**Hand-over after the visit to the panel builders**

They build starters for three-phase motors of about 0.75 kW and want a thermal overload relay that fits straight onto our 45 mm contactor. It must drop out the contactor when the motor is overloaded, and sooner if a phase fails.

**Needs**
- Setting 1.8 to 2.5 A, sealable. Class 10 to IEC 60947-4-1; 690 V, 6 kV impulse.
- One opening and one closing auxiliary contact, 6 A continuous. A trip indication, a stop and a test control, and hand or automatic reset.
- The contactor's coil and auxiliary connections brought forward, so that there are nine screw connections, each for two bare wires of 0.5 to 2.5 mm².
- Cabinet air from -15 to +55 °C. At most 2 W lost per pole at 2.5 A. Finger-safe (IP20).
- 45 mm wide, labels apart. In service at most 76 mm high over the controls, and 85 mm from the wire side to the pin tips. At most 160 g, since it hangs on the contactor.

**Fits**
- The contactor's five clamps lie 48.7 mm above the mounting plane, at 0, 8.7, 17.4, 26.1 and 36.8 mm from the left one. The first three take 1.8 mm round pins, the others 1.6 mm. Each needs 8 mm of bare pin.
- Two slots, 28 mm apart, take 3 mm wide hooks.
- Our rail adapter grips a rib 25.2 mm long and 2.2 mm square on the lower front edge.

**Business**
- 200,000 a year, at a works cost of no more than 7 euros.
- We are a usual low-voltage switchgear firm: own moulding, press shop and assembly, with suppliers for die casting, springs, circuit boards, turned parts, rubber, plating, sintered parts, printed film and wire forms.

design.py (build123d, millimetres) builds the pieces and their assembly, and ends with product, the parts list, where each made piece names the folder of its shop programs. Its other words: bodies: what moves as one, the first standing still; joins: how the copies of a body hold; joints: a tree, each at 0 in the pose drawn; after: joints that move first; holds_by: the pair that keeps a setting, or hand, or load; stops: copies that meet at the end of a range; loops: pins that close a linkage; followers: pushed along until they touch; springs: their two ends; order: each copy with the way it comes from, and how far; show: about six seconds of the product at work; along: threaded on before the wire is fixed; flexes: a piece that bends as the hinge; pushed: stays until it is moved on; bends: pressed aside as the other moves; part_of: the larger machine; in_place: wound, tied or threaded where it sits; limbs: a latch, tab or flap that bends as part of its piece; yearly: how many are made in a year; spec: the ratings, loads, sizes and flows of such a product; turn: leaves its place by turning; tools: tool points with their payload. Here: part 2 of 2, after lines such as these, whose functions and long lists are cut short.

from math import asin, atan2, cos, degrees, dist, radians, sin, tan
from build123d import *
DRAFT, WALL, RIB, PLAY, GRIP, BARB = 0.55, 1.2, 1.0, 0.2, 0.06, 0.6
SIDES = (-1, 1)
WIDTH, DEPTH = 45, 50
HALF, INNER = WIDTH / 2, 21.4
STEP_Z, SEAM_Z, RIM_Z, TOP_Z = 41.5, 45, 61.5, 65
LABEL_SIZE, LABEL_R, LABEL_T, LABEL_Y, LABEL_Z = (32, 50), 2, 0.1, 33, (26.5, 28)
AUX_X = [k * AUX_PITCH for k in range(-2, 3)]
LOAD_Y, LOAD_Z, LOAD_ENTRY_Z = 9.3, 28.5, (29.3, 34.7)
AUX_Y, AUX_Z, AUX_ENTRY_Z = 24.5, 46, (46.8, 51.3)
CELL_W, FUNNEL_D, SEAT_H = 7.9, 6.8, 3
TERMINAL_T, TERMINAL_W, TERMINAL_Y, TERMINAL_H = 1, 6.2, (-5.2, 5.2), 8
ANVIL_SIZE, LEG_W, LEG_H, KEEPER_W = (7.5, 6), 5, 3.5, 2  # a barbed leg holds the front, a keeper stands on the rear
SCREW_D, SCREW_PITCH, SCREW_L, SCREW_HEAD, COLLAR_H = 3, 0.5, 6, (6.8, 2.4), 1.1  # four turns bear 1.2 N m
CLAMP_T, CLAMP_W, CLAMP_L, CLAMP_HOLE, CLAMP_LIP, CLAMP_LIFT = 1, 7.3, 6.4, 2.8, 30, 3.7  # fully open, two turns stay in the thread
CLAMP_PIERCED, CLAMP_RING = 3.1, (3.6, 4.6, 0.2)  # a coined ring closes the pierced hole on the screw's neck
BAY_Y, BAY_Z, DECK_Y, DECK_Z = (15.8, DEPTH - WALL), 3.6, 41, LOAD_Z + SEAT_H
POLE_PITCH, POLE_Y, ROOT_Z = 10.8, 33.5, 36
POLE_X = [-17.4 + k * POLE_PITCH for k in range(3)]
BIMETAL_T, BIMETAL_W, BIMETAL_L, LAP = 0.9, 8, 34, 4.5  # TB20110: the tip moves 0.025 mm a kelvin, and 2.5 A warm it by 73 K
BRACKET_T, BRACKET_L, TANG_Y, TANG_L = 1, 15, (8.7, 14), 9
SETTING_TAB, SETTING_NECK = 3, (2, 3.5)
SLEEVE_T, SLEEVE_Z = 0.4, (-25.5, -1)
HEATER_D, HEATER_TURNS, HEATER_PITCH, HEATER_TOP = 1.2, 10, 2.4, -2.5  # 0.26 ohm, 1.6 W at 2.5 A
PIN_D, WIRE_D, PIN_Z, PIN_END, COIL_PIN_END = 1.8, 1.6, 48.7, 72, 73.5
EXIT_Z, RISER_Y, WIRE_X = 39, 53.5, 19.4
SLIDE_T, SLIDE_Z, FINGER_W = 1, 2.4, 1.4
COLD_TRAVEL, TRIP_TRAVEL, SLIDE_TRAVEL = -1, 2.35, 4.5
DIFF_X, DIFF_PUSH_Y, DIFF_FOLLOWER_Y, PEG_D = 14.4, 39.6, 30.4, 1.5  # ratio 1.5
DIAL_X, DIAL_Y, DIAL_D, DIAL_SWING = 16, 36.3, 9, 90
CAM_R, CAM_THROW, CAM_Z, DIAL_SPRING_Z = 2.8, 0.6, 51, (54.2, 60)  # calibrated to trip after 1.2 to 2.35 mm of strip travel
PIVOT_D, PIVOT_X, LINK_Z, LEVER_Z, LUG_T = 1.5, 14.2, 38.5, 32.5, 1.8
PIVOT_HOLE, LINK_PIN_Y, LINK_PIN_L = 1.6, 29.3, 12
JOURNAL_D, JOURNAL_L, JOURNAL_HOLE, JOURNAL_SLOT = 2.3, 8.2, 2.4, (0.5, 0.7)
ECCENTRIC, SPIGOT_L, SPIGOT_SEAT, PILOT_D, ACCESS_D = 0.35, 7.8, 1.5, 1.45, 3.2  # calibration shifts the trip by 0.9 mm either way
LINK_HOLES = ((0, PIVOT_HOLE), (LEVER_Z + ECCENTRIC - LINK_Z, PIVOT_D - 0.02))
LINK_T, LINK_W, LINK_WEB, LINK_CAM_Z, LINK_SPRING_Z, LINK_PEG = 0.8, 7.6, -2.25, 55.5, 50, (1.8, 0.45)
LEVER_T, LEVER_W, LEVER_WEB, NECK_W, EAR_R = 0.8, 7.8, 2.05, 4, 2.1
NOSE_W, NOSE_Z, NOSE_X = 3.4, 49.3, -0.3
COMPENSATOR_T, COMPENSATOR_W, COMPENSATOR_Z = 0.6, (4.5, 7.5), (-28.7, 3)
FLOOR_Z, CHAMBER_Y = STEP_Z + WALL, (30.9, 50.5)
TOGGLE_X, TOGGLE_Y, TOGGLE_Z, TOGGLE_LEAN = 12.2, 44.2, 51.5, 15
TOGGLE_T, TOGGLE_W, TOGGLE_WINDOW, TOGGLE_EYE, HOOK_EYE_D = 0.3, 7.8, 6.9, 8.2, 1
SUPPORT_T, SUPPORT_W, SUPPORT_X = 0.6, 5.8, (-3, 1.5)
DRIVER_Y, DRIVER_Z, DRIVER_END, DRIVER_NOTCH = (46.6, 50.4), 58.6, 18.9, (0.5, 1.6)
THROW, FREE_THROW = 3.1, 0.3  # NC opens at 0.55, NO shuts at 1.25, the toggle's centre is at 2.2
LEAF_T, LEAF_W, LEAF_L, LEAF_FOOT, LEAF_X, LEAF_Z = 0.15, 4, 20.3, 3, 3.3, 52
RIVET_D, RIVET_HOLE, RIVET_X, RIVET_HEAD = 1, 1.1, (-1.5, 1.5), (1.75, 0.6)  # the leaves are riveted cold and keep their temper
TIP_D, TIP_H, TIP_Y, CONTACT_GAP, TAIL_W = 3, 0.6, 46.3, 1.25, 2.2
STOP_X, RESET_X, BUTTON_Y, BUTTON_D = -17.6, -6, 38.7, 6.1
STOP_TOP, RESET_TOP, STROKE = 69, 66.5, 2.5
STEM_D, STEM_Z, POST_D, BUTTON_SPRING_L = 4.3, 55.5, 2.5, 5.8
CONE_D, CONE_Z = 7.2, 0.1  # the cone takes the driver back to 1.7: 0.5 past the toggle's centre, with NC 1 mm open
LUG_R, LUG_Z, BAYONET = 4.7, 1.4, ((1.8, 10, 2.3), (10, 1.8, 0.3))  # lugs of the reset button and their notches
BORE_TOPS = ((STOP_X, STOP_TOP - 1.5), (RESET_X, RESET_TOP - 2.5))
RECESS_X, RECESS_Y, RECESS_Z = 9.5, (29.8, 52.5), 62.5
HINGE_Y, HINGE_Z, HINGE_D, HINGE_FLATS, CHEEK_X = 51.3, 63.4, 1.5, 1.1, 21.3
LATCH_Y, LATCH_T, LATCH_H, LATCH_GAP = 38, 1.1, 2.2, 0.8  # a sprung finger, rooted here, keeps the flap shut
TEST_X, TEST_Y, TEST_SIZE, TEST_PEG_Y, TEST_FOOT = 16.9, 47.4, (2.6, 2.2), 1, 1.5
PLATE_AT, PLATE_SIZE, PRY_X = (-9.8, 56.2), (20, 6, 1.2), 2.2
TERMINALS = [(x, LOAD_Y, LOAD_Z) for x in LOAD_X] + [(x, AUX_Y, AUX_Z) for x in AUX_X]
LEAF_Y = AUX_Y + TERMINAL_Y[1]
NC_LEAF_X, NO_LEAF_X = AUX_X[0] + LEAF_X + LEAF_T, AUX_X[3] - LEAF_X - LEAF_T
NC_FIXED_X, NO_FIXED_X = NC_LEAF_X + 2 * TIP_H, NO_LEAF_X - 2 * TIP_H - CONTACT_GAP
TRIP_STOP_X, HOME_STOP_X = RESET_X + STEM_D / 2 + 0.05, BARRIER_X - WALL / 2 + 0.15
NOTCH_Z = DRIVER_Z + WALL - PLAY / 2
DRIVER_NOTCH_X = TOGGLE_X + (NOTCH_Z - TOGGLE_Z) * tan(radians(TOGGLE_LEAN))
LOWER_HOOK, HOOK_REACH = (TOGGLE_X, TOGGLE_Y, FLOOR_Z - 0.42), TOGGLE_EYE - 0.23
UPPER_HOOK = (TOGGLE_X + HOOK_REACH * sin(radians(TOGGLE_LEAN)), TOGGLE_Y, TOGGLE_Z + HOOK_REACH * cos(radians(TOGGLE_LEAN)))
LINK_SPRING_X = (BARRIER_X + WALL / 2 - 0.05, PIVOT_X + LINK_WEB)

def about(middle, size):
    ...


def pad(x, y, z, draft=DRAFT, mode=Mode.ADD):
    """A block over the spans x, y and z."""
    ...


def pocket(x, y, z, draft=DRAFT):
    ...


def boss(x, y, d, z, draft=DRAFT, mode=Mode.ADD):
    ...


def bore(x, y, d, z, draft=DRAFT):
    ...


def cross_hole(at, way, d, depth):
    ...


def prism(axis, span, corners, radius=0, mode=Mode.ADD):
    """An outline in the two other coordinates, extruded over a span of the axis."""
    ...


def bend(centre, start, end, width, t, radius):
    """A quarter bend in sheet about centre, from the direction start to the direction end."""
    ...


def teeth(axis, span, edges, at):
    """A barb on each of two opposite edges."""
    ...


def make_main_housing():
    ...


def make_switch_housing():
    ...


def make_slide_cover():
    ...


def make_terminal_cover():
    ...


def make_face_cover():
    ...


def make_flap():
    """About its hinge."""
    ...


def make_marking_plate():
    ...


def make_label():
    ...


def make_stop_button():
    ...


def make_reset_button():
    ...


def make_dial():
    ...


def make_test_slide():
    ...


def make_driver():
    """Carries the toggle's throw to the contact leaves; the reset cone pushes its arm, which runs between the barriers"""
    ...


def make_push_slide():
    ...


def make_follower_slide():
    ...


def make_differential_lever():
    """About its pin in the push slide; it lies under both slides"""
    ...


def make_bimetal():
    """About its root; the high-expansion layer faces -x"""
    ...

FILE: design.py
def make_bracket():
    """Holds the strip's root and feeds it from the pin; twisted at its tab, the neck sets the cold tip to a gauge"""
    seat, step, faces = DECK_Z + SEAT_H - ROOT_Z, DECK_Y - POLE_Y, (-BIMETAL_T / 2, -BIMETAL_T / 2 - BRACKET_T)
    tab, foot, (long, high) = -BIMETAL_W / 2 - SETTING_TAB, seat - TANG_L - 1, SETTING_NECK
    with BuildPart() as bracket:
        prism("x", faces, [
            (tab, 0), (step, 0), (step, seat), (TANG_Y[0], seat), (TANG_Y[0], foot), (TANG_Y[1], foot), (TANG_Y[1], seat), (BRACKET_L, seat),
            (BRACKET_L, LAP), (step, LAP), (step, high), (step - long, high), (step - long, LAP), (tab, LAP)])
        fillet([e for e in bracket.edges().filter_by(Axis.X) if abs(e.center().Z - seat) > 0.1], 0.4)
        teeth("x", faces, TANG_Y, seat - 2)
    return bracket.part


def make_sleeve():
    """Glass cloth, good for 550 C"""
    with BuildPart() as sleeve:
        with BuildSketch(Plane.XY.offset(SLEEVE_Z[0])):
            SlotCenterToCenter(BIMETAL_W - SLEEVE_T, BIMETAL_T + 2 * SLEEVE_T, 90)
            Rectangle(BIMETAL_T, BIMETAL_W, mode=Mode.SUBTRACT)
        extrude(amount=SLEEVE_Z[1] - SLEEVE_Z[0])
    return sleeve.part


def wire(path, d):
    with BuildPart() as formed:
        with BuildSketch(Plane(path @ 0, z_dir=path % 0)):
            Circle(d / 2)
        sweep(path=path)
    return formed.part


def heater_path(slack=0):
    """From the load terminal, down round the sleeve, to the bare tip of the strip"""
    bare, half = (BIMETAL_T + HEATER_D) / 2, (BIMETAL_W - SLEEVE_T) / 2
    r, lead = bare + SLEEVE_T + slack, LOAD_Y + TERMINAL_Y[1] + HEATER_D / 2 - POLE_Y
    with BuildLine() as path:
        FilletPolyline((3, lead, HEATER_TOP), (-r, lead, HEATER_TOP), (-r, half, HEATER_TOP), radius=r)
        for k in range(2 * HEATER_TURNS):
            way, z = (-1) ** k, HEATER_TOP - k * HEATER_PITCH / 2
            start = Vector(-way * r, way * half, z)
            end = Vector(way * (bare if k == 2 * HEATER_TURNS - 1 else r), way * half, z - HEATER_PITCH / 2)
            TangentArc(start, end, tangent=(0, way, 0))
            Line(end, end - Vector(0, 2 * way * half, 0))
    return path.wire()


def make_heater():
    return wire(heater_path(), HEATER_D)


def bent(corners, d):
    with BuildLine() as path:
        FilletPolyline(*corners, radius=1.5 * d)
    return path.wire()


def pin_path(pole):
    """From the bracket, cranked up and across to the contactor's pitch."""
    x, across = (PIN_D - BIMETAL_T) / 2, AUX_X[pole] - POLE_X[pole]
    riser, low, high = RISER_Y - POLE_Y, EXIT_Z - ROOT_Z, PIN_Z - ROOT_Z
    return bent([(x, TANG_Y[0], low), (x, riser, low), (across, riser, high), (across, PIN_END - POLE_Y, high)], PIN_D)


def make_input_pin(pole):
    return wire(pin_path(pole), PIN_D)


def auxiliary_path():
    """Brings the contactor's auxiliary terminal forward to 14/22."""
    y, across = LOAD_Y + TERMINAL_Y[1] + WIRE_D / 2, AUX_X[3] - WIRE_X
    return bent([(0, y, DECK_Z + 0.5), (0, y, EXIT_Z), (0, RISER_Y, EXIT_Z), (across, RISER_Y, PIN_Z), (across, PIN_END, PIN_Z)], WIRE_D)


def make_auxiliary_conductor():
    return wire(auxiliary_path(), WIRE_D)


def coil_path():
    """Brings the contactor's coil terminal forward to A2."""
    y = LEAF_Y + WIRE_D / 2
    return bent([(0, y, AUX_Z + TERMINAL_H), (0, y, PIN_Z), (0, COIL_PIN_END, PIN_Z)], WIRE_D)


def make_coil_conductor():
    return wire(coil_path(), WIRE_D)


def tapped_plate(back):
    """The anvil fills the cell's width, so that every wire lies on metal."""
    t, front = TERMINAL_T, TERMINAL_Y[0]
    pad(about(0, ANVIL_SIZE[0]), about(0, ANVIL_SIZE[1]), (0, t), 0)
    pad(about(0, TERMINAL_W), (0, back), (0, t), 0)
    pad(about(0, LEG_W), (front + 2 * t, 0), (0, t), 0)
    bend((0, front + 2 * t, -t), (0, 0, 1), (0, -1, 0), LEG_W, t, t)
    edge = [(LEG_W / 2, -t), (LEG_W / 2, 0.4 - LEG_H), (LEG_W / 2 - 0.3, -LEG_H)]
    prism("y", (front, front + t), edge + [(-x, z) for x, z in reversed(edge)])
    teeth("y", (front, front + t), about(0, LEG_W), 1.2 - LEG_H)
    boss(0, 0, SCREW_D + t, (0, -COLLAR_H), 0)
    bore(0, 0, SCREW_D, (-COLLAR_H, t), 0)


def make_terminal():
    t, back = TERMINAL_T, TERMINAL_Y[1]
    with BuildPart() as terminal:
        tapped_plate(back - 2 * t)
        bend((0, back - 2 * t, 2 * t), (0, 0, -1), (0, 1, 0), TERMINAL_W, t, t)
        pad(about(0, TERMINAL_W), (back - t, back), (2 * t, TERMINAL_H), 0)
        fillet(terminal.edges().filter_by(Axis.Y).group_by(Axis.Z)[-1], t / 2)
        for x in RIVET_X:
            cross_hole((x, back, LEAF_Z - AUX_Z), (0, -1, 0), RIVET_HOLE, t)
    return terminal.part


def fixed_contact(face, way):
    """A terminal whose tail ends in an upright for the tip, which looks that way along x"""
    t, y, heel = TERMINAL_T, TIP_Y - AUX_Y, face - 2 * way * TERMINAL_T
    with BuildPart() as contact:
        tapped_plate(TERMINAL_Y[1])
        pad((heel, heel - way * TAIL_W), (TERMINAL_Y[1], y + LEAF_W / 2), (0, t), 0)
        bend((heel, y, 2 * t), (0, 0, -1), (way, 0, 0), LEAF_W, t, t)
        pad((face - way * t, face), about(y, LEAF_W), (2 * t, LEAF_Z + LEAF_W / 2 - AUX_Z), 0)
        fillet(contact.edges().filter_by(Axis.X).group_by(Axis.Z)[-1], t / 2)
    return contact.part


def make_nc_fixed_contact():
    return fixed_contact(NC_FIXED_X - AUX_X[1], -1)


def make_no_fixed_contact():
    return fixed_contact(NO_FIXED_X - AUX_X[2], 1)


def make_contact_leaf():
    r = 2 * LEAF_T
    with BuildPart() as leaf:
        pad((-LEAF_FOOT, LEAF_X - r), (0, LEAF_T), about(0, LEAF_W), 0)
        bend((LEAF_X - r, LEAF_T + r, 0), (0, -1, 0), (1, 0, 0), LEAF_W, LEAF_T, r)
        pad((LEAF_X, LEAF_X + LEAF_T), (LEAF_T + r, LEAF_L), about(0, LEAF_W), 0)
        fillet(leaf.edges().filter_by(Axis.X).group_by(Axis.Y)[-1], 0.4)
        for x in RIVET_X:
            cross_hole((x, 0, 0), (0, 1, 0), RIVET_HOLE, LEAF_T)
    return leaf.part


def make_leaf_rivet():
    (head, high), grip = RIVET_HEAD, TERMINAL_T + LEAF_T
    with BuildPart() as rivet:
        with BuildSketch(Plane.XZ):
            with BuildLine():
                Polyline((head / 2, 0), (RIVET_D / 2, 0), (RIVET_D / 2, -grip / 2), (0, -grip / 2), (0, high))
                TangentArc((0, high), (head / 2, 0), tangent=(1, 0))
            make_face()
        revolve()
        mirror(about=Plane.XY.offset(-grip / 2))
    return rivet.part


def make_contact_tip():
    with BuildPart() as tip:
        with BuildSketch(Plane.XZ):
            with BuildLine():
                Polyline((TIP_D / 2, TIP_H - 0.1), (TIP_D / 2, 0), (0, 0), (0, TIP_H))
                TangentArc((0, TIP_H), (TIP_D / 2, TIP_H - 0.1), tangent=(1, 0))
            make_face()
        revolve()
    return tip.part


def make_clamp_plate(coined=True):
    """Captive on the screw's neck, so it rises with the screw; the lip leads the wire under it"""
    t, half = CLAMP_T, CLAMP_L / 2
    with BuildPart() as clamp:
        pad(about(0, CLAMP_W), (-half, half), (0, t), 0)
        fillet(clamp.edges().filter_by(Axis.Z).group_by(Axis.Y)[-1], t / 2)
        front, axis = clamp.faces().sort_by(Axis.Y)[0], Axis((0, -half, 2 * t), (-1, 0, 0))
        revolve(front, axis, CLAMP_LIP)
        extrude(front.rotate(axis, CLAMP_LIP), 1.5 * t)
        bore(0, 0, CLAMP_HOLE if coined else CLAMP_PIERCED, (0, t), 0)
        if coined:
            with BuildSketch():
                Circle(CLAMP_RING[1] / 2)
                Circle(CLAMP_RING[0] / 2, mode=Mode.SUBTRACT)
            extrude(amount=CLAMP_RING[2], mode=Mode.SUBTRACT)
    return clamp.part


def make_adjusting_link():
    """About its pivot: a channel that carries the calibration eccentric, with an arm up to the cam"""
    t, drop = LINK_T, LEVER_Z - LINK_Z
    flange, heel = (drop - EAR_R, EAR_R), LINK_WEB + 1.5 * LINK_T
    with BuildPart() as link:
        pad((LINK_WEB, LINK_WEB + t), about(0, LINK_W - 3 * t), (flange[0], LINK_CAM_Z - LINK_Z + 2.6), 0)
        for side in SIDES:
            bend((heel, side * (LINK_W / 2 - 1.5 * t), sum(flange) / 2), (-1, 0, 0), (0, side, 0), flange[1] - flange[0], t, t / 2)
            pad((heel, EAR_R), about(side * (LINK_W - t) / 2, t), flange, 0)
        fillet(link.edges().filter_by(Axis.Y).group_by(Axis.X)[-1] + link.edges().filter_by(Axis.X).group_by(Axis.Z)[-1], 1)
        for z, d in LINK_HOLES:
            cross_hole((0, -LINK_W / 2, z), (0, 1, 0), d, LINK_W)
        for z, way in ((LINK_SPRING_Z, -1), (LINK_CAM_Z, 1)):  # half-sheared pegs: one seats the spring, one rides on the cam
            for face, mode in ((way, Mode.ADD), (-way, Mode.SUBTRACT)):
                with BuildSketch(Plane((LINK_WEB + (1 + face) * t / 2, 0, z - LINK_Z), z_dir=(way, 0, 0))):
                    Circle(LINK_PEG[0] / 2)
                extrude(amount=LINK_PEG[1], mode=mode)
    return link.part


def make_release_lever():
    """About its pivot; the nose presses the toggle spring sideways"""
    t, heel, top = LEVER_T, LEVER_WEB - LEVER_T, NOSE_Z - LEVER_Z
    with BuildPart() as lever:
        flat = LEVER_W / 2 - 2 * t
        edge = [(flat, -EAR_R), (flat, COMPENSATOR_Z[1]), (NECK_W / 2, COMPENSATOR_Z[1] + 0.8), (NECK_W / 2, top - 4), (NOSE_W / 2, top - 3), (NOSE_W / 2, top - 1.5 * t)]
        prism("x", (LEVER_WEB, LEVER_WEB + t), edge + [(-y, z) for y, z in reversed(edge)])
        for side in SIDES:
            bend((heel, side * flat, 0), (1, 0, 0), (0, side, 0), 2 * EAR_R, t, t)
            pad((-EAR_R, heel), about(side * (LEVER_W - t) / 2, t), (-EAR_R, EAR_R), 0)
        fillet(lever.edges().filter_by(Axis.Y).group_by(Axis.X)[0], 1)
        bend((heel, 0, top - 1.5 * t), (1, 0, 0), (0, 0, 1), NOSE_W, t, t)
        pad((NOSE_X, heel), about(0, NOSE_W), about(top, t), 0)
        Cylinder(JOURNAL_HOLE / 2, LEVER_W, rotation=(90, 0, 0), mode=Mode.SUBTRACT)
    return lever.part


def make_compensator():
    """Unheated; it bends with the room's warmth as the main strips do"""
    (narrow, wide), (tip, top), shoulder = COMPENSATOR_W, COMPENSATOR_Z, -EAR_R - PLAY
    edge = [(narrow / 2, tip), (wide / 2, tip / 2), (wide / 2, shoulder), (narrow / 2, shoulder), (narrow / 2, top)]
    with BuildPart() as strip:
        prism("x", (LEVER_WEB - COMPENSATOR_T, LEVER_WEB), edge + [(-y, z) for y, z in reversed(edge)], 0.5)
    return strip.part


def make_toggle_support():
    """About the spring's lower hook"""
    t, pivot = SUPPORT_T, TOGGLE_Z - FLOOR_Z
    with BuildPart() as support:
        pad(SUPPORT_X, about(0, SUPPORT_W - 4 * t), (0, t), 0)
        for side in SIDES:
            bend((sum(SUPPORT_X) / 2, side * (SUPPORT_W / 2 - 2 * t), 2 * t), (0, 0, -1), (0, side, 0), SUPPORT_X[1] - SUPPORT_X[0], t, t)
            prism("y", about(side * (SUPPORT_W - t) / 2, t), [
                (SUPPORT_X[0], 2 * t), (SUPPORT_X[1], 2 * t), (SUPPORT_X[1], pivot - 4), (2.2, pivot + 1), (SUPPORT_X[0], pivot + 1)])
            teeth("y", about(side * (SUPPORT_W - t) / 2, t), SUPPORT_X, 2)
        with BuildSketch(Plane.XZ) as groove:  # V-grooves for the toggle plate
            Polygon((0, pivot - TOGGLE_T), (1.15, pivot + 1.6), (-1.15, pivot + 1.6), align=None)
            fillet(groove.vertices().sort_by(Axis.Y)[0], TOGGLE_T / 2)
        extrude(amount=SUPPORT_W, both=True, mode=Mode.SUBTRACT)
        bore(-HOOK_EYE_D, 0, HOOK_EYE_D, (0, t), 0)  # the hook goes round the bar between this hole and the notch
        pocket((HOOK_EYE_D / 2, SUPPORT_X[1]), about(0, HOOK_EYE_D), (0, t), 0)
    return support.part


def make_toggle_plate():
    """About its pivot edges; horns outside the support keep it in line"""
    out, horn, window = TOGGLE_W / 2, SUPPORT_W / 2 + PLAY, 1.9
    rear, front = ([(window, TOGGLE_WINDOW), (window, 0), (horn, 0), (horn, -1), (out, -1), (out, TOGGLE_WINDOW + shoulder), (1, TOGGLE_WINDOW + 2.6)]
                   for shoulder in (2.3, 0.3))  # the rear shoulder works the driver, the front one clears the dial
    with BuildPart() as plate:
        prism("x", about(0, TOGGLE_T), rear + [(-y, z) for y, z in reversed(front)], TOGGLE_T / 2)
        with Locations(Location((0, 0, TOGGLE_EYE), (0, 90, 0))):  # eye for the spring's hook
            Cylinder(HOOK_EYE_D / 2, TOGGLE_T, mode=Mode.SUBTRACT)
    return plate.part


BUTTON_SPRING = dict(wire=0.3, outer=2.4, active_coils=7, free_length=6.7, fitted_length=BUTTON_SPRING_L, ends="closed")
DIAL_SPRING = dict(wire=0.4, outer=2.4, active_coils=7, free_length=7.2, fitted_length=DIAL_SPRING_Z[1] - DIAL_SPRING_Z[0], ends="closed")
LINK_SPRING = dict(wire=0.4, outer=3, active_coils=4.5, free_length=5.8, fitted_length=LINK_SPRING_X[1] - LINK_SPRING_X[0], ends="closed")
TOGGLE_SPRING = dict(wire=0.5, outer=3.2, active_coils=15, free_length=12.4, fitted_length=dist(LOWER_HOOK, UPPER_HOOK), ends="hooks")  # 10 N


def make_spring(sizes):
    """The room that a coil takes"""
    with BuildPart() as spring:
        with BuildSketch():
            Circle(sizes["outer"] / 2)
            Circle(sizes["outer"] / 2 - sizes["wire"], mode=Mode.SUBTRACT)
        extrude(amount=sizes["fitted_length"])
    return spring.part


def make_toggle_spring():
    """Two hooks, and a tube for the coils"""
    d, length = TOGGLE_SPRING["wire"], TOGGLE_SPRING["fitted_length"]
    r = (TOGGLE_SPRING["outer"] - d) / 2
    with BuildPart() as spring:
        boss(0, 0, 2 * r + d, (2 * r - d / 4, length - 2 * r + d / 4), 0)
        bore(0, 0, 2 * r - d, (0, length), 0)
        for centre, way in ((r, -1), (length - r, 1)):
            with BuildLine() as hook:
                ThreePointArc((r, 0, centre), (0, 0, centre + way * r), (-r, 0, centre))
                Line((-r, 0, centre), (-r, 0, centre - way * (r - d / 4)))
            add(wire(hook.wire(), 0.95 * d))
    return spring.part


def make_terminal_screw():
    """Its binding head is wider than the funnel's throat."""
    d, height = SCREW_HEAD
    with BuildPart() as screw:
        boss(0, 0, d, (0, height), 0)
        fillet(screw.edges().sort_by(Axis.Z)[-1], 0.8)
        boss(0, 0, CLAMP_HOLE - PLAY, (0, -SCREW_L), 0)
        boss(0, 0, SCREW_D, (-CLAMP_T - PLAY, -SCREW_L), 0)
        with BuildSketch(Plane.XY.offset(height)):
            with PolarLocations(0, 2, angular_range=180):
                Rectangle(3.6, 0.7)
        extrude(amount=-1.2, mode=Mode.SUBTRACT)
    return screw.part


def make_calibration_eccentric():
    """The release lever rocks on its slotted journal; its spigot turns stiffly in the link"""
    with BuildPart() as pin:
        boss(0, 0, PILOT_D, (0, -SPIGOT_L), 0)
        chamfer(pin.edges().sort_by(Axis.Z)[0], 0.15)
        boss(0, 0, PIVOT_D, (0, -SPIGOT_SEAT), 0)
        boss(0, ECCENTRIC, JOURNAL_D, (0, JOURNAL_L), 0)
        pocket(about(0, 2 * JOURNAL_D), about(ECCENTRIC, JOURNAL_SLOT[0]), (JOURNAL_L, JOURNAL_L - JOURNAL_SLOT[1]), 0)
    return pin.part


def make_link_pin():
    with BuildPart() as pin:
        boss(0, 0, PIVOT_D, (0, LINK_PIN_L), 0)
        chamfer(pin.edges().filter_by(GeomType.CIRCLE), 0.15)
    return pin.part


if __name__ == "__main__":
    poles = [Pos(x, POLE_Y, ROOT_Z) for x in POLE_X]
    bimetal, bracket, sleeve, heater = make_bimetal(), make_bracket(), make_sleeve(), make_heater()
    terminal, clamp, screw = make_terminal(), make_clamp_plate(), make_terminal_screw()
    tip, rivet, label, button_spring = make_contact_tip(), make_leaf_rivet(), make_label(), make_spring(BUTTON_SPRING)
    spring_lean = degrees(atan2(UPPER_HOOK[0] - LOWER_HOOK[0], UPPER_HOOK[2] - LOWER_HOOK[2]))
    assembly = Compound(children=[
        Location() * make_main_housing(),  # Main housing-1
        Location() * make_switch_housing(),  # Switch housing-1
        Location() * make_slide_cover(),  # Slide cover-1
        Location() * make_terminal_cover(),  # Terminal cover-1
        Location() * make_face_cover(),  # Face cover-1
        Pos(0, HINGE_Y, HINGE_Z) * make_flap(),  # Flap-1
        Pos(*PLATE_AT, TOP_Z) * make_marking_plate(),  # Marking plate-1
        *[Plane((side * HALF, LABEL_Y, z), (0, side, 0), (side, 0, 0)).location * label for side, z in zip(SIDES, LABEL_Z)],  # Label
        Pos(STOP_X, BUTTON_Y, RIM_Z) * make_stop_button(),  # Stop button-1
        Pos(RESET_X, BUTTON_Y, RIM_Z) * make_reset_button(),  # Reset button-1
        *[Pos(x, BUTTON_Y, top - BUTTON_SPRING_L) * button_spring for x, top in BORE_TOPS],  # Button spring
        Pos(DIAL_X, DIAL_Y, RIM_Z) * make_dial(),  # Dial-1
        Pos(DIAL_X, DIAL_Y, DIAL_SPRING_Z[0]) * make_spring(DIAL_SPRING),  # Dial spring-1
        Pos(TEST_X, TEST_Y, DRIVER_Z + WALL) * make_test_slide(),  # Test slide-1
        Pos(0, 0, DRIVER_Z) * make_driver(),  # Driver-1
        *[place * bimetal for place in poles],  # Bimetal
        *[place * bracket for place in poles],  # Bracket
        *[place * sleeve for place in poles],  # Sleeve
        *[place * heater for place in poles],  # Heater
        poles[0] * make_input_pin(0),  # Input pin L1-1
        poles[1] * make_input_pin(1),  # Input pin L2-1
        poles[2] * make_input_pin(2),  # Input pin L3-1
        Pos(WIRE_X, 0, 0) * make_auxiliary_conductor(),  # Auxiliary conductor-1
        Pos(WIRE_X, 0, 0) * make_coil_conductor(),  # Coil conductor-1
        *[Pos(at) * terminal for at in TERMINALS[:5] + TERMINALS[7:]],  # Terminal
        Pos(TERMINALS[5]) * make_nc_fixed_contact(),  # NC fixed contact-1
        Pos(TERMINALS[6]) * make_no_fixed_contact(),  # NO fixed contact-1
        *[Pos(x, y, z + TERMINAL_T) * clamp for x, y, z in TERMINALS],  # Clamp plate
        *[Pos(x, y, z + TERMINAL_T + CLAMP_T + PLAY / 2) * screw for x, y, z in TERMINALS],  # Terminal screw
        Pos(AUX_X[0], LEAF_Y, LEAF_Z) * make_contact_leaf(),  # Contact leaf-1
        Location((AUX_X[3], LEAF_Y, LEAF_Z), (0, 180, 0)) * make_contact_leaf(),  # NO contact leaf-1
        *[Location((AUX_X[k] + x, LEAF_Y + LEAF_T, LEAF_Z), (-90, 0, 0)) * rivet for k in (0, 3) for x in RIVET_X],  # Leaf rivet
        *[Location((x, TIP_Y, LEAF_Z), (0, turn, 0)) * tip for x, turn in ((NC_LEAF_X, 90), (NO_LEAF_X, -90), (NC_FIXED_X, -90), (NO_FIXED_X, 90))],  # Contact tip
        Pos(0, 0, SLIDE_Z) * make_push_slide(),  # Push slide-1
        Pos(0, 0, SLIDE_Z) * make_follower_slide(),  # Follower slide-1
        Pos(DIFF_X, DIFF_PUSH_Y, SLIDE_Z - 0.1) * make_differential_lever(),  # Differential lever-1
        Pos(PIVOT_X, DIAL_Y, LINK_Z) * make_adjusting_link(),  # Adjusting link-1
        Location((PIVOT_X, LINK_PIN_Y, LINK_Z), (-90, 0, 0)) * make_link_pin(),  # Link pin-1
        Location((PIVOT_X, DIAL_Y + LINK_W / 2, LEVER_Z + ECCENTRIC), (-90, 0, 0)) * make_calibration_eccentric(),  # Calibration eccentric-1
        Location((LINK_SPRING_X[0], DIAL_Y, LINK_SPRING_Z), (0, 90, 0)) * make_spring(LINK_SPRING),  # Link spring-1
        Pos(PIVOT_X, TOGGLE_Y, LEVER_Z) * make_release_lever(),  # Release lever-1
        Pos(PIVOT_X, TOGGLE_Y, LEVER_Z) * make_compensator(),  # Compensator-1
        Pos(TOGGLE_X, TOGGLE_Y, FLOOR_Z) * make_toggle_support(),  # Toggle support-1
        Location((TOGGLE_X, TOGGLE_Y, TOGGLE_Z), (0, TOGGLE_LEAN, 0)) * make_toggle_plate(),  # Toggle plate-1
        Location(LOWER_HOOK, (0, spring_lean, 0)) * make_toggle_spring(),  # Toggle spring-1
    ])

UP, DOWN, LEFT, RIGHT, FRONT, REAR = [0, 0, 1], [0, 0, -1], [-1, 0, 0], [1, 0, 0], [0, -1, 0], [0, 1, 0]
POLES, CLAMPS = (1, 2, 3), range(1, len(TERMINALS) + 1)
BLACK, GREY, NATURAL = "#1f1d1f plastic", "#cfcfc6 plastic", "#e8e4d4 plastic"
COLD, TRIPPING, HOT = (round(degrees(atan2(travel, BIMETAL_L)), 1) for travel in (COLD_TRAVEL, TRIP_TRAVEL, SLIDE_TRAVEL))
OPEN = 360 * CLAMP_LIFT / SCREW_PITCH
RESET_THROW = THROW + TRIP_STOP_X - RESET_X - CONE_D / 2
MADE = {
    "Main housing": ("PA6-GF30 V0", BLACK), "Switch housing": ("PA6-GF30 V0", BLACK), "Slide cover": ("PA6 V0", BLACK),
    "Terminal cover": ("PA6 V0", GREY), "Face cover": ("PA6 V0", GREY), "Flap": ("PC", "clear"),
    "Marking plate": ("ABS V0", "#86b4bc plastic"), "Label": ("polyester film", "white plastic"),
    "Stop button": ("PA6 V0", "#d8402a plastic"), "Reset button": ("PA6 V0", "#1f7fc8 plastic"), "Dial": ("PA6 V0", GREY),
    "Test slide": ("PA6 V0", GREY), "Driver": ("PBT-GF30 V0", NATURAL), "Differential lever": ("PBT-GF30 V0", NATURAL),
    "Push slide": ("PPS-GF40", "#8a5a2b plastic"), "Follower slide": ("PPS-GF40", "#8a5a2b plastic"),
    "Bimetal": ("bimetal strip steel", "steel"), "Compensator": ("bimetal strip steel", "steel"), "Bracket": ("stainless steel 430", "stainless steel"),
    "Heater": ("nichrome", "steel"), "Sleeve": ("insulation winding", "white fabric"),
    **{f"Input pin L{k}": ("copper ETP", "tin") for k in POLES},
    "Auxiliary conductor": ("brass C260", "tin"), "Coil conductor": ("copper ETP", "copper"),
    "Terminal": ("brass C260", "nickel"), "NC fixed contact": ("brass C260", "nickel"), "NO fixed contact": ("brass C260", "nickel"),
    "Clamp plate": ("steel DC01", "zinc steel"), "Contact tip": ("silver contact AgNi", "silver"),
    "Contact leaf": ("phosphor bronze", "bronze"), "NO contact leaf": ("phosphor bronze", "bronze"),
    "Calibration eccentric": ("stainless steel 304", "stainless steel"),
    "Adjusting link": ("steel DC01", "zinc steel"), "Release lever": ("stainless steel 304", "stainless steel"),
    "Toggle support": ("stainless steel 304", "stainless steel"), "Toggle plate": ("phosphor bronze", "bronze"),
    **{f"{name} spring": ("spring steel", "steel") for name in ("Button", "Dial", "Link", "Toggle")},
}
pieces = {name: {"folder": name.lower().replace(" ", "_"), "material": material, "finish": finish} for name, (material, finish) in MADE.items()}
for name in ("Toggle spring", "Contact leaf", "NO contact leaf"):
    pieces[name]["flexible"] = True
pieces["Clamp plate"]["set"] = True


def put(copies, way=UP, travel=25):
    return {"put": [copies] if isinstance(copies, str) else copies, "from": way, "travel": travel}


def group(name, first, *steps):
    return {"group": name, "steps": [{"put": [first]}, *steps]}


product = {
    "name": "Thermal overload relay",
    "yearly": 200000,
    "pieces": {**pieces,
               "Terminal screw": {"bought": "cross-recessed binding head screw M3x6, necked for a captive washer", "material": "steel", "finish": "zinc steel", "grams": 0.6,
                                  "threads": [{"male": True, "d": SCREW_D, "pitch": SCREW_PITCH, "from": [0, 0, -CLAMP_T - PLAY], "to": [0, 0, -SCREW_L]}]},
               "Link pin": {"bought": "ISO2338 1.5x12"}, "Leaf rivet": {"bought": "RIVET 1x1.15", "material": "copper", "finish": "copper"}},
    "bodies": {
        "frame": ["Main housing-1"], "flap": ["Flap-1"], "stop": ["Stop button-1"], "reset": ["Reset button-1"], "dial": ["Dial-1"],
        # The heater's lead flexes between the strip and its fixed terminal
        **{f"strip{k}": [f"Bimetal-{k}", f"Sleeve-{k}", f"Heater-{k}"] for k in POLES},
        "push": ["Push slide-1"], "follower": ["Follower slide-1"], "differential": ["Differential lever-1"],
        "link": ["Adjusting link-1", "Calibration eccentric-1"], "release": ["Release lever-1", "Compensator-1"],
        "toggle": ["Toggle plate-1"], "driver": ["Driver-1", "Test slide-1"],
        "nc blade": ["Contact leaf-1", "Contact tip-1"], "no blade": ["NO contact leaf-1", "Contact tip-2"],
        "screw": ["Terminal screw-1"], "clamp": ["Clamp plate-1"]},
    "joins": [
        *[[f"{name}-1", "Main housing-1", "snap"] for name in ("Switch housing", "Slide cover", "Terminal cover", "Face cover")],
        ["Face cover-1", "Switch housing-1", "snap"], ["Flap-1", "Face cover-1", "snap"], ["Marking plate-1", "Face cover-1", "press"],
        *[[f"Label-{k}", "Main housing-1", "glue"] for k in (1, 2)],
        *[join for k in POLES for join in (  # resistance spot welds; each solder here and below is a local resistance braze
            [f"Bimetal-{k}", f"Bracket-{k}", "weld"], [f"Heater-{k}", f"Bimetal-{k}", "weld"],
            [f"Heater-{k}", f"Terminal-{k}", "solder"], [f"Input pin L{k}-1", f"Bracket-{k}", "solder"], [f"Bracket-{k}", "Main housing-1", "press"])],
        *[[f"Terminal-{k}", "Main housing-1", "press"] for k in (1, 2, 3, 4)],
        *[[copy, "Switch housing-1", "press"] for copy in (
            "Terminal-5", "Terminal-6", "Terminal-7", "NC fixed contact-1", "NO fixed contact-1", "Toggle support-1")],
        ["Auxiliary conductor-1", "Terminal-4", "solder"], ["Coil conductor-1", "Terminal-7", "solder"],
        *[[f"Leaf rivet-{k}", copy, "stake"] for k in (1, 2) for copy in ("Contact leaf-1", "Terminal-5")],
        *[[f"Leaf rivet-{k}", copy, "stake"] for k in (3, 4) for copy in ("NO contact leaf-1", "Terminal-6")],
        ["Contact tip-1", "Contact leaf-1", "weld"], ["Contact tip-2", "NO contact leaf-1", "weld"],
        ["Contact tip-3", "NC fixed contact-1", "solder"], ["Contact tip-4", "NO fixed contact-1", "solder"],
        ["Compensator-1", "Release lever-1", "weld"], ["Calibration eccentric-1", "Adjusting link-1", "press"]],
    "joints": [
        *[{"name": f"heat{k}", "type": "hinge", "on": "frame", "moves": f"strip{k}", "at": [x, POLE_Y, ROOT_Z], "axis": FRONT,
           "range": [COLD, HOT], "flexes": f"Bimetal-{k}", "holds_by": "load"} for k, x in zip(POLES, POLE_X)],
        {"name": "flap", "type": "hinge", "on": "frame", "moves": "flap", "at": [DIAL_X, HINGE_Y, HINGE_Z], "axis": LEFT, "range": [0, 90],
         "holds_by": ["Flap-1", "Face cover-1"]},
        {"name": "dial", "type": "hinge", "on": "frame", "moves": "dial", "at": [DIAL_X, DIAL_Y, RIM_Z], "axis": DOWN,
         "range": [-DIAL_SWING, DIAL_SWING], "holds_by": ["Face cover-1", "Dial-1"]},  # the dial spring presses the flange against the cover
        {"name": "stop", "type": "slide", "on": "frame", "moves": "stop", "at": [STOP_X, BUTTON_Y, RIM_Z], "axis": DOWN, "range": [0, STROKE]},
        {"name": "reset", "type": "turn-slide", "on": "frame", "moves": "reset", "at": [RESET_X, BUTTON_Y, RIM_Z], "axis": DOWN,
         "range": {"slide": [0, STROKE], "turn": [0, 90]}, "after": {"reset.slide": STROKE}},  # turned, it stays 2 down in its detent
        {"name": "push", "type": "slide", "on": "frame", "moves": "push", "at": [0, DIFF_PUSH_Y, SLIDE_Z], "axis": RIGHT, "range": [COLD_TRAVEL, SLIDE_TRAVEL]},
        {"name": "follower", "type": "slide", "on": "frame", "moves": "follower", "at": [0, DIFF_FOLLOWER_Y, SLIDE_Z], "axis": RIGHT, "range": [COLD_TRAVEL, SLIDE_TRAVEL]},
        {"name": "differential", "type": "hinge", "on": "push", "moves": "differential", "at": [DIFF_X, DIFF_PUSH_Y, SLIDE_Z + SLIDE_T / 2], "axis": DOWN, "range": [0, 20]},
        {"name": "link", "type": "hinge", "on": "frame", "moves": "link", "at": [PIVOT_X, DIAL_Y, LINK_Z], "axis": REAR, "range": [-2.5, 2.5]},
        {"name": "release", "type": "hinge", "on": "link", "moves": "release", "at": [PIVOT_X, TOGGLE_Y, LEVER_Z], "axis": FRONT, "range": [-3.5, 12]},
        {"name": "toggle", "type": "hinge", "on": "frame", "moves": "toggle", "at": [TOGGLE_X, TOGGLE_Y, TOGGLE_Z], "axis": FRONT, "range": [0, 22]},
        {"name": "trip", "type": "slide", "on": "frame", "moves": "driver", "at": [0, sum(DRIVER_Y) / 2, DRIVER_Z], "axis": LEFT, "range": [0, THROW]},
        *[{"name": name, "type": "hinge", "on": "frame", "moves": name, "at": [x, LEAF_Y + 1, LEAF_Z], "axis": UP, "range": [0, swing],
           "flexes": copy} for copy, name, x, swing in (("Contact leaf-1", "nc blade", NC_LEAF_X, 9.5), ("NO contact leaf-1", "no blade", NO_LEAF_X, 4.6))],
        {"name": "screw", "type": "screw", "on": "frame", "moves": "screw", "at": TERMINALS[0], "axis": UP, "pitch": SCREW_PITCH, "range": [0, OPEN]},
        {"name": "clamp", "type": "slide", "on": "frame", "moves": "clamp", "at": TERMINALS[0], "axis": UP, "range": [0, CLAMP_LIFT]}],
    "limbs": [
        {"name": "latch", "of": "Flap-1", "at": [RECESS_X + LATCH_T / 2, LATCH_Y, RECESS_Z], "axis": UP, "range": [0, 5],
         "box": [[RECESS_X - 1, RECESS_Y[0] - HINGE_Y, -2], [RECESS_X + LATCH_T + LATCH_GAP / 2, LATCH_Y - HINGE_Y, 2]]}],
    "loops": [
        {"between": ["driver", "toggle"], "type": "slot", "at": [DRIVER_NOTCH_X, DRIVER_Y[0] + 0.8, NOTCH_Z], "axis": REAR, "along": UP}],
    "followers": [
        {"joint": "push", "between": ["Push slide-1", "Bimetal-1", "Bimetal-2", "Bimetal-3"], "toward": -1},
        {"joint": "follower", "between": ["Follower slide-1", "Bimetal-1", "Bimetal-2", "Bimetal-3"], "toward": 1},
        {"joint": "differential", "between": ["Differential lever-1", "Follower slide-1"], "pushed": True},
        {"joint": "clamp", "between": ["Clamp plate-1", "Terminal screw-1"], "pushed": True},
        {"joint": "latch", "between": ["latch", "Face cover-1"], "toward": -1},
        {"joint": "link", "between": ["Adjusting link-1", "Dial-1"], "toward": 1},
        {"joint": "release", "between": ["Compensator-1", "Differential lever-1"], "toward": -1},
        {"joint": "nc blade", "between": ["Contact leaf-1", "Driver-1", "Stop button-1"], "toward": -1},
        {"joint": "no blade", "between": ["NO contact leaf-1", "Driver-1"], "toward": 1}],
    "stops": [
        {"joint": "flap", "at": 0, "between": ["Flap-1", "Face cover-1"]},
        *[{"joint": "dial", "at": side * DIAL_SWING, "between": ["Dial-1", "Switch housing-1"]} for side in SIDES],
        {"joint": "stop", "at": 0, "between": ["Stop button-1", "Face cover-1"]}, {"joint": "stop", "at": STROKE, "between": ["Stop button-1", "Switch housing-1"]},
        *[{"joint": "trip", "at": at, "between": ["Driver-1", "Switch housing-1"]} for at in (0, THROW)],
        {"joint": "screw", "at": OPEN, "between": ["Terminal screw-1", "Terminal cover-1"]}],
    "springs": [
        *[{"copy": f"Button spring-{k}", "from": ["frame", [x, BUTTON_Y, top - BUTTON_SPRING_L]], "to": [body, [x, BUTTON_Y, top]]}
          for k, body, (x, top) in zip((1, 2), ("stop", "reset"), BORE_TOPS)],
        {"copy": "Dial spring-1", "from": ["frame", [DIAL_X, DIAL_Y, DIAL_SPRING_Z[0]]], "to": ["dial", [DIAL_X, DIAL_Y, DIAL_SPRING_Z[1]]]},
        {"copy": "Link spring-1", "from": ["frame", [LINK_SPRING_X[0], DIAL_Y, LINK_SPRING_Z]], "to": ["link", [LINK_SPRING_X[1], DIAL_Y, LINK_SPRING_Z]]},
        {"copy": "Toggle spring-1", "from": ["frame", LOWER_HOOK], "to": ["toggle", UPPER_HOOK]}],
    "bends": [["Toggle spring-1", "Release lever-1"]],  # a taut coil, not a leaf: 2.9 N from the side snaps the toggle over
    "order": [
        *[group(f"pole{k}", f"Bimetal-{k}", put(f"Bracket-{k}", LEFT), put(f"Input pin L{k}-1", RIGHT),
                {"put": [f"Sleeve-{k}"], "in_place": "wound"}, put(f"Heater-{k}", DOWN, 40), put(f"Terminal-{k}", FRONT)) for k in POLES],
        *[group(f"clamp{k}", f"Terminal screw-{k}", put(f"Clamp plate-{k}", DOWN)) for k in CLAMPS],
        group("auxiliary", "Terminal-4", put("Auxiliary conductor-1", REAR)),
        group("coil", "Terminal-7", put("Coil conductor-1", REAR)),
        group("nc leaf", "Contact leaf-1", put("Contact tip-1", RIGHT), put("Terminal-5", FRONT), put(["Leaf rivet-1", "Leaf rivet-2"], REAR)),
        group("no leaf", "NO contact leaf-1", put("Contact tip-2", LEFT), put("Terminal-6", FRONT), put(["Leaf rivet-3", "Leaf rivet-4"], REAR)),
        group("nc fixed", "NC fixed contact-1", put("Contact tip-3", LEFT)),
        group("no fixed", "NO fixed contact-1", put("Contact tip-4", RIGHT)),
        group("levers", "Release lever-1", put("Compensator-1", LEFT), put("Adjusting link-1", FRONT), put("Calibration eccentric-1", REAR)),
        group("snap action", "Toggle support-1", put("Toggle plate-1"), put("Toggle spring-1", RIGHT)),
        group("switch", "Switch housing-1", put("@levers", DOWN), put("Link pin-1", FRONT, 35), put("Link spring-1"),
              put("@snap action"),
              *[put(f"@{name}") for name in ("nc fixed", "no fixed", "nc leaf", "no leaf", "coil")], put("Driver-1"), put("Test slide-1"),
              put("Dial spring-1"), put("Dial-1")),
        {"put": ["Main housing-1"]}, *[put(f"@pole{k}", UP, 65) for k in POLES], put("@auxiliary", UP, 40),
        # The strips' tips are set; then, with the housing upside down, the slides are laid over them one by one
        *[put(f"{name}-1", DOWN) for name in ("Push slide", "Follower slide", "Differential lever", "Slide cover")], put("@switch", UP, 65),
        *[put(f"@clamp{k}", UP, 45) for k in CLAMPS], put("Terminal cover-1", UP, 35),
        put(["Button spring-1", "Button spring-2"]), put(["Stop button-1", "Reset button-1"]), put("Face cover-1"),
        {**put("Flap-1"), "turn": {"at": [DIAL_X, HINGE_Y, HINGE_Z], "axis": LEFT, "angle": 90}},  # the left pivot is tucked in first
        put("Marking plate-1"), put("Label-1", LEFT), put("Label-2", RIGHT)],
    "show": [
        {"move": {"flap": 90}, "seconds": 0.7}, {"move": {"dial": DIAL_SWING}, "seconds": 0.8},
        {"move": {f"heat{k}": 0.9 * TRIPPING for k in POLES}, "seconds": 1.2},
        {"move": {"trip": THROW, **{f"heat{k}": TRIPPING for k in POLES}}, "seconds": 0.2},
        {"move": {f"heat{k}": 0 for k in POLES}, "seconds": 0.8},
        {"move": {"reset.slide": BAYONET[0][2] - BAYONET[1][2], "trip": RESET_THROW - PLAY}, "seconds": 0.4},
        {"move": {"reset.slide": STROKE, "trip": 0}, "seconds": 0.1}, {"move": {"reset.slide": 0}, "seconds": 0.3},
        {"move": {"stop": STROKE}, "seconds": 0.5}, {"move": {"stop": 0}, "seconds": 0.3}, {"move": {"flap": 0}, "seconds": 0.7}],
    "part_of": "motor starter",
    "spec": {"volts": 690, "amps": 2.5, "hz": 50, "ka": 50, "bil_kv": 6, "watts_lost": 6, "ip": "IP20", "grams": 140,
             "size": [WIDTH, None, None], "hot": {f"Heater-{k}": 165 for k in POLES},
             "mates": [["Main housing-1", "contactor hooks, 45 mm frame"], *[[f"Input pin L{k}-1", "contactor pin"] for k in POLES],
                       ["Auxiliary conductor-1", "contactor pin"], ["Coil conductor-1", "contactor pin"]],
             "swap": {"pull": FRONT, "grip": "Main housing-1", "release": "the contactor's terminal screws", "live": False, "tools": True}},
}
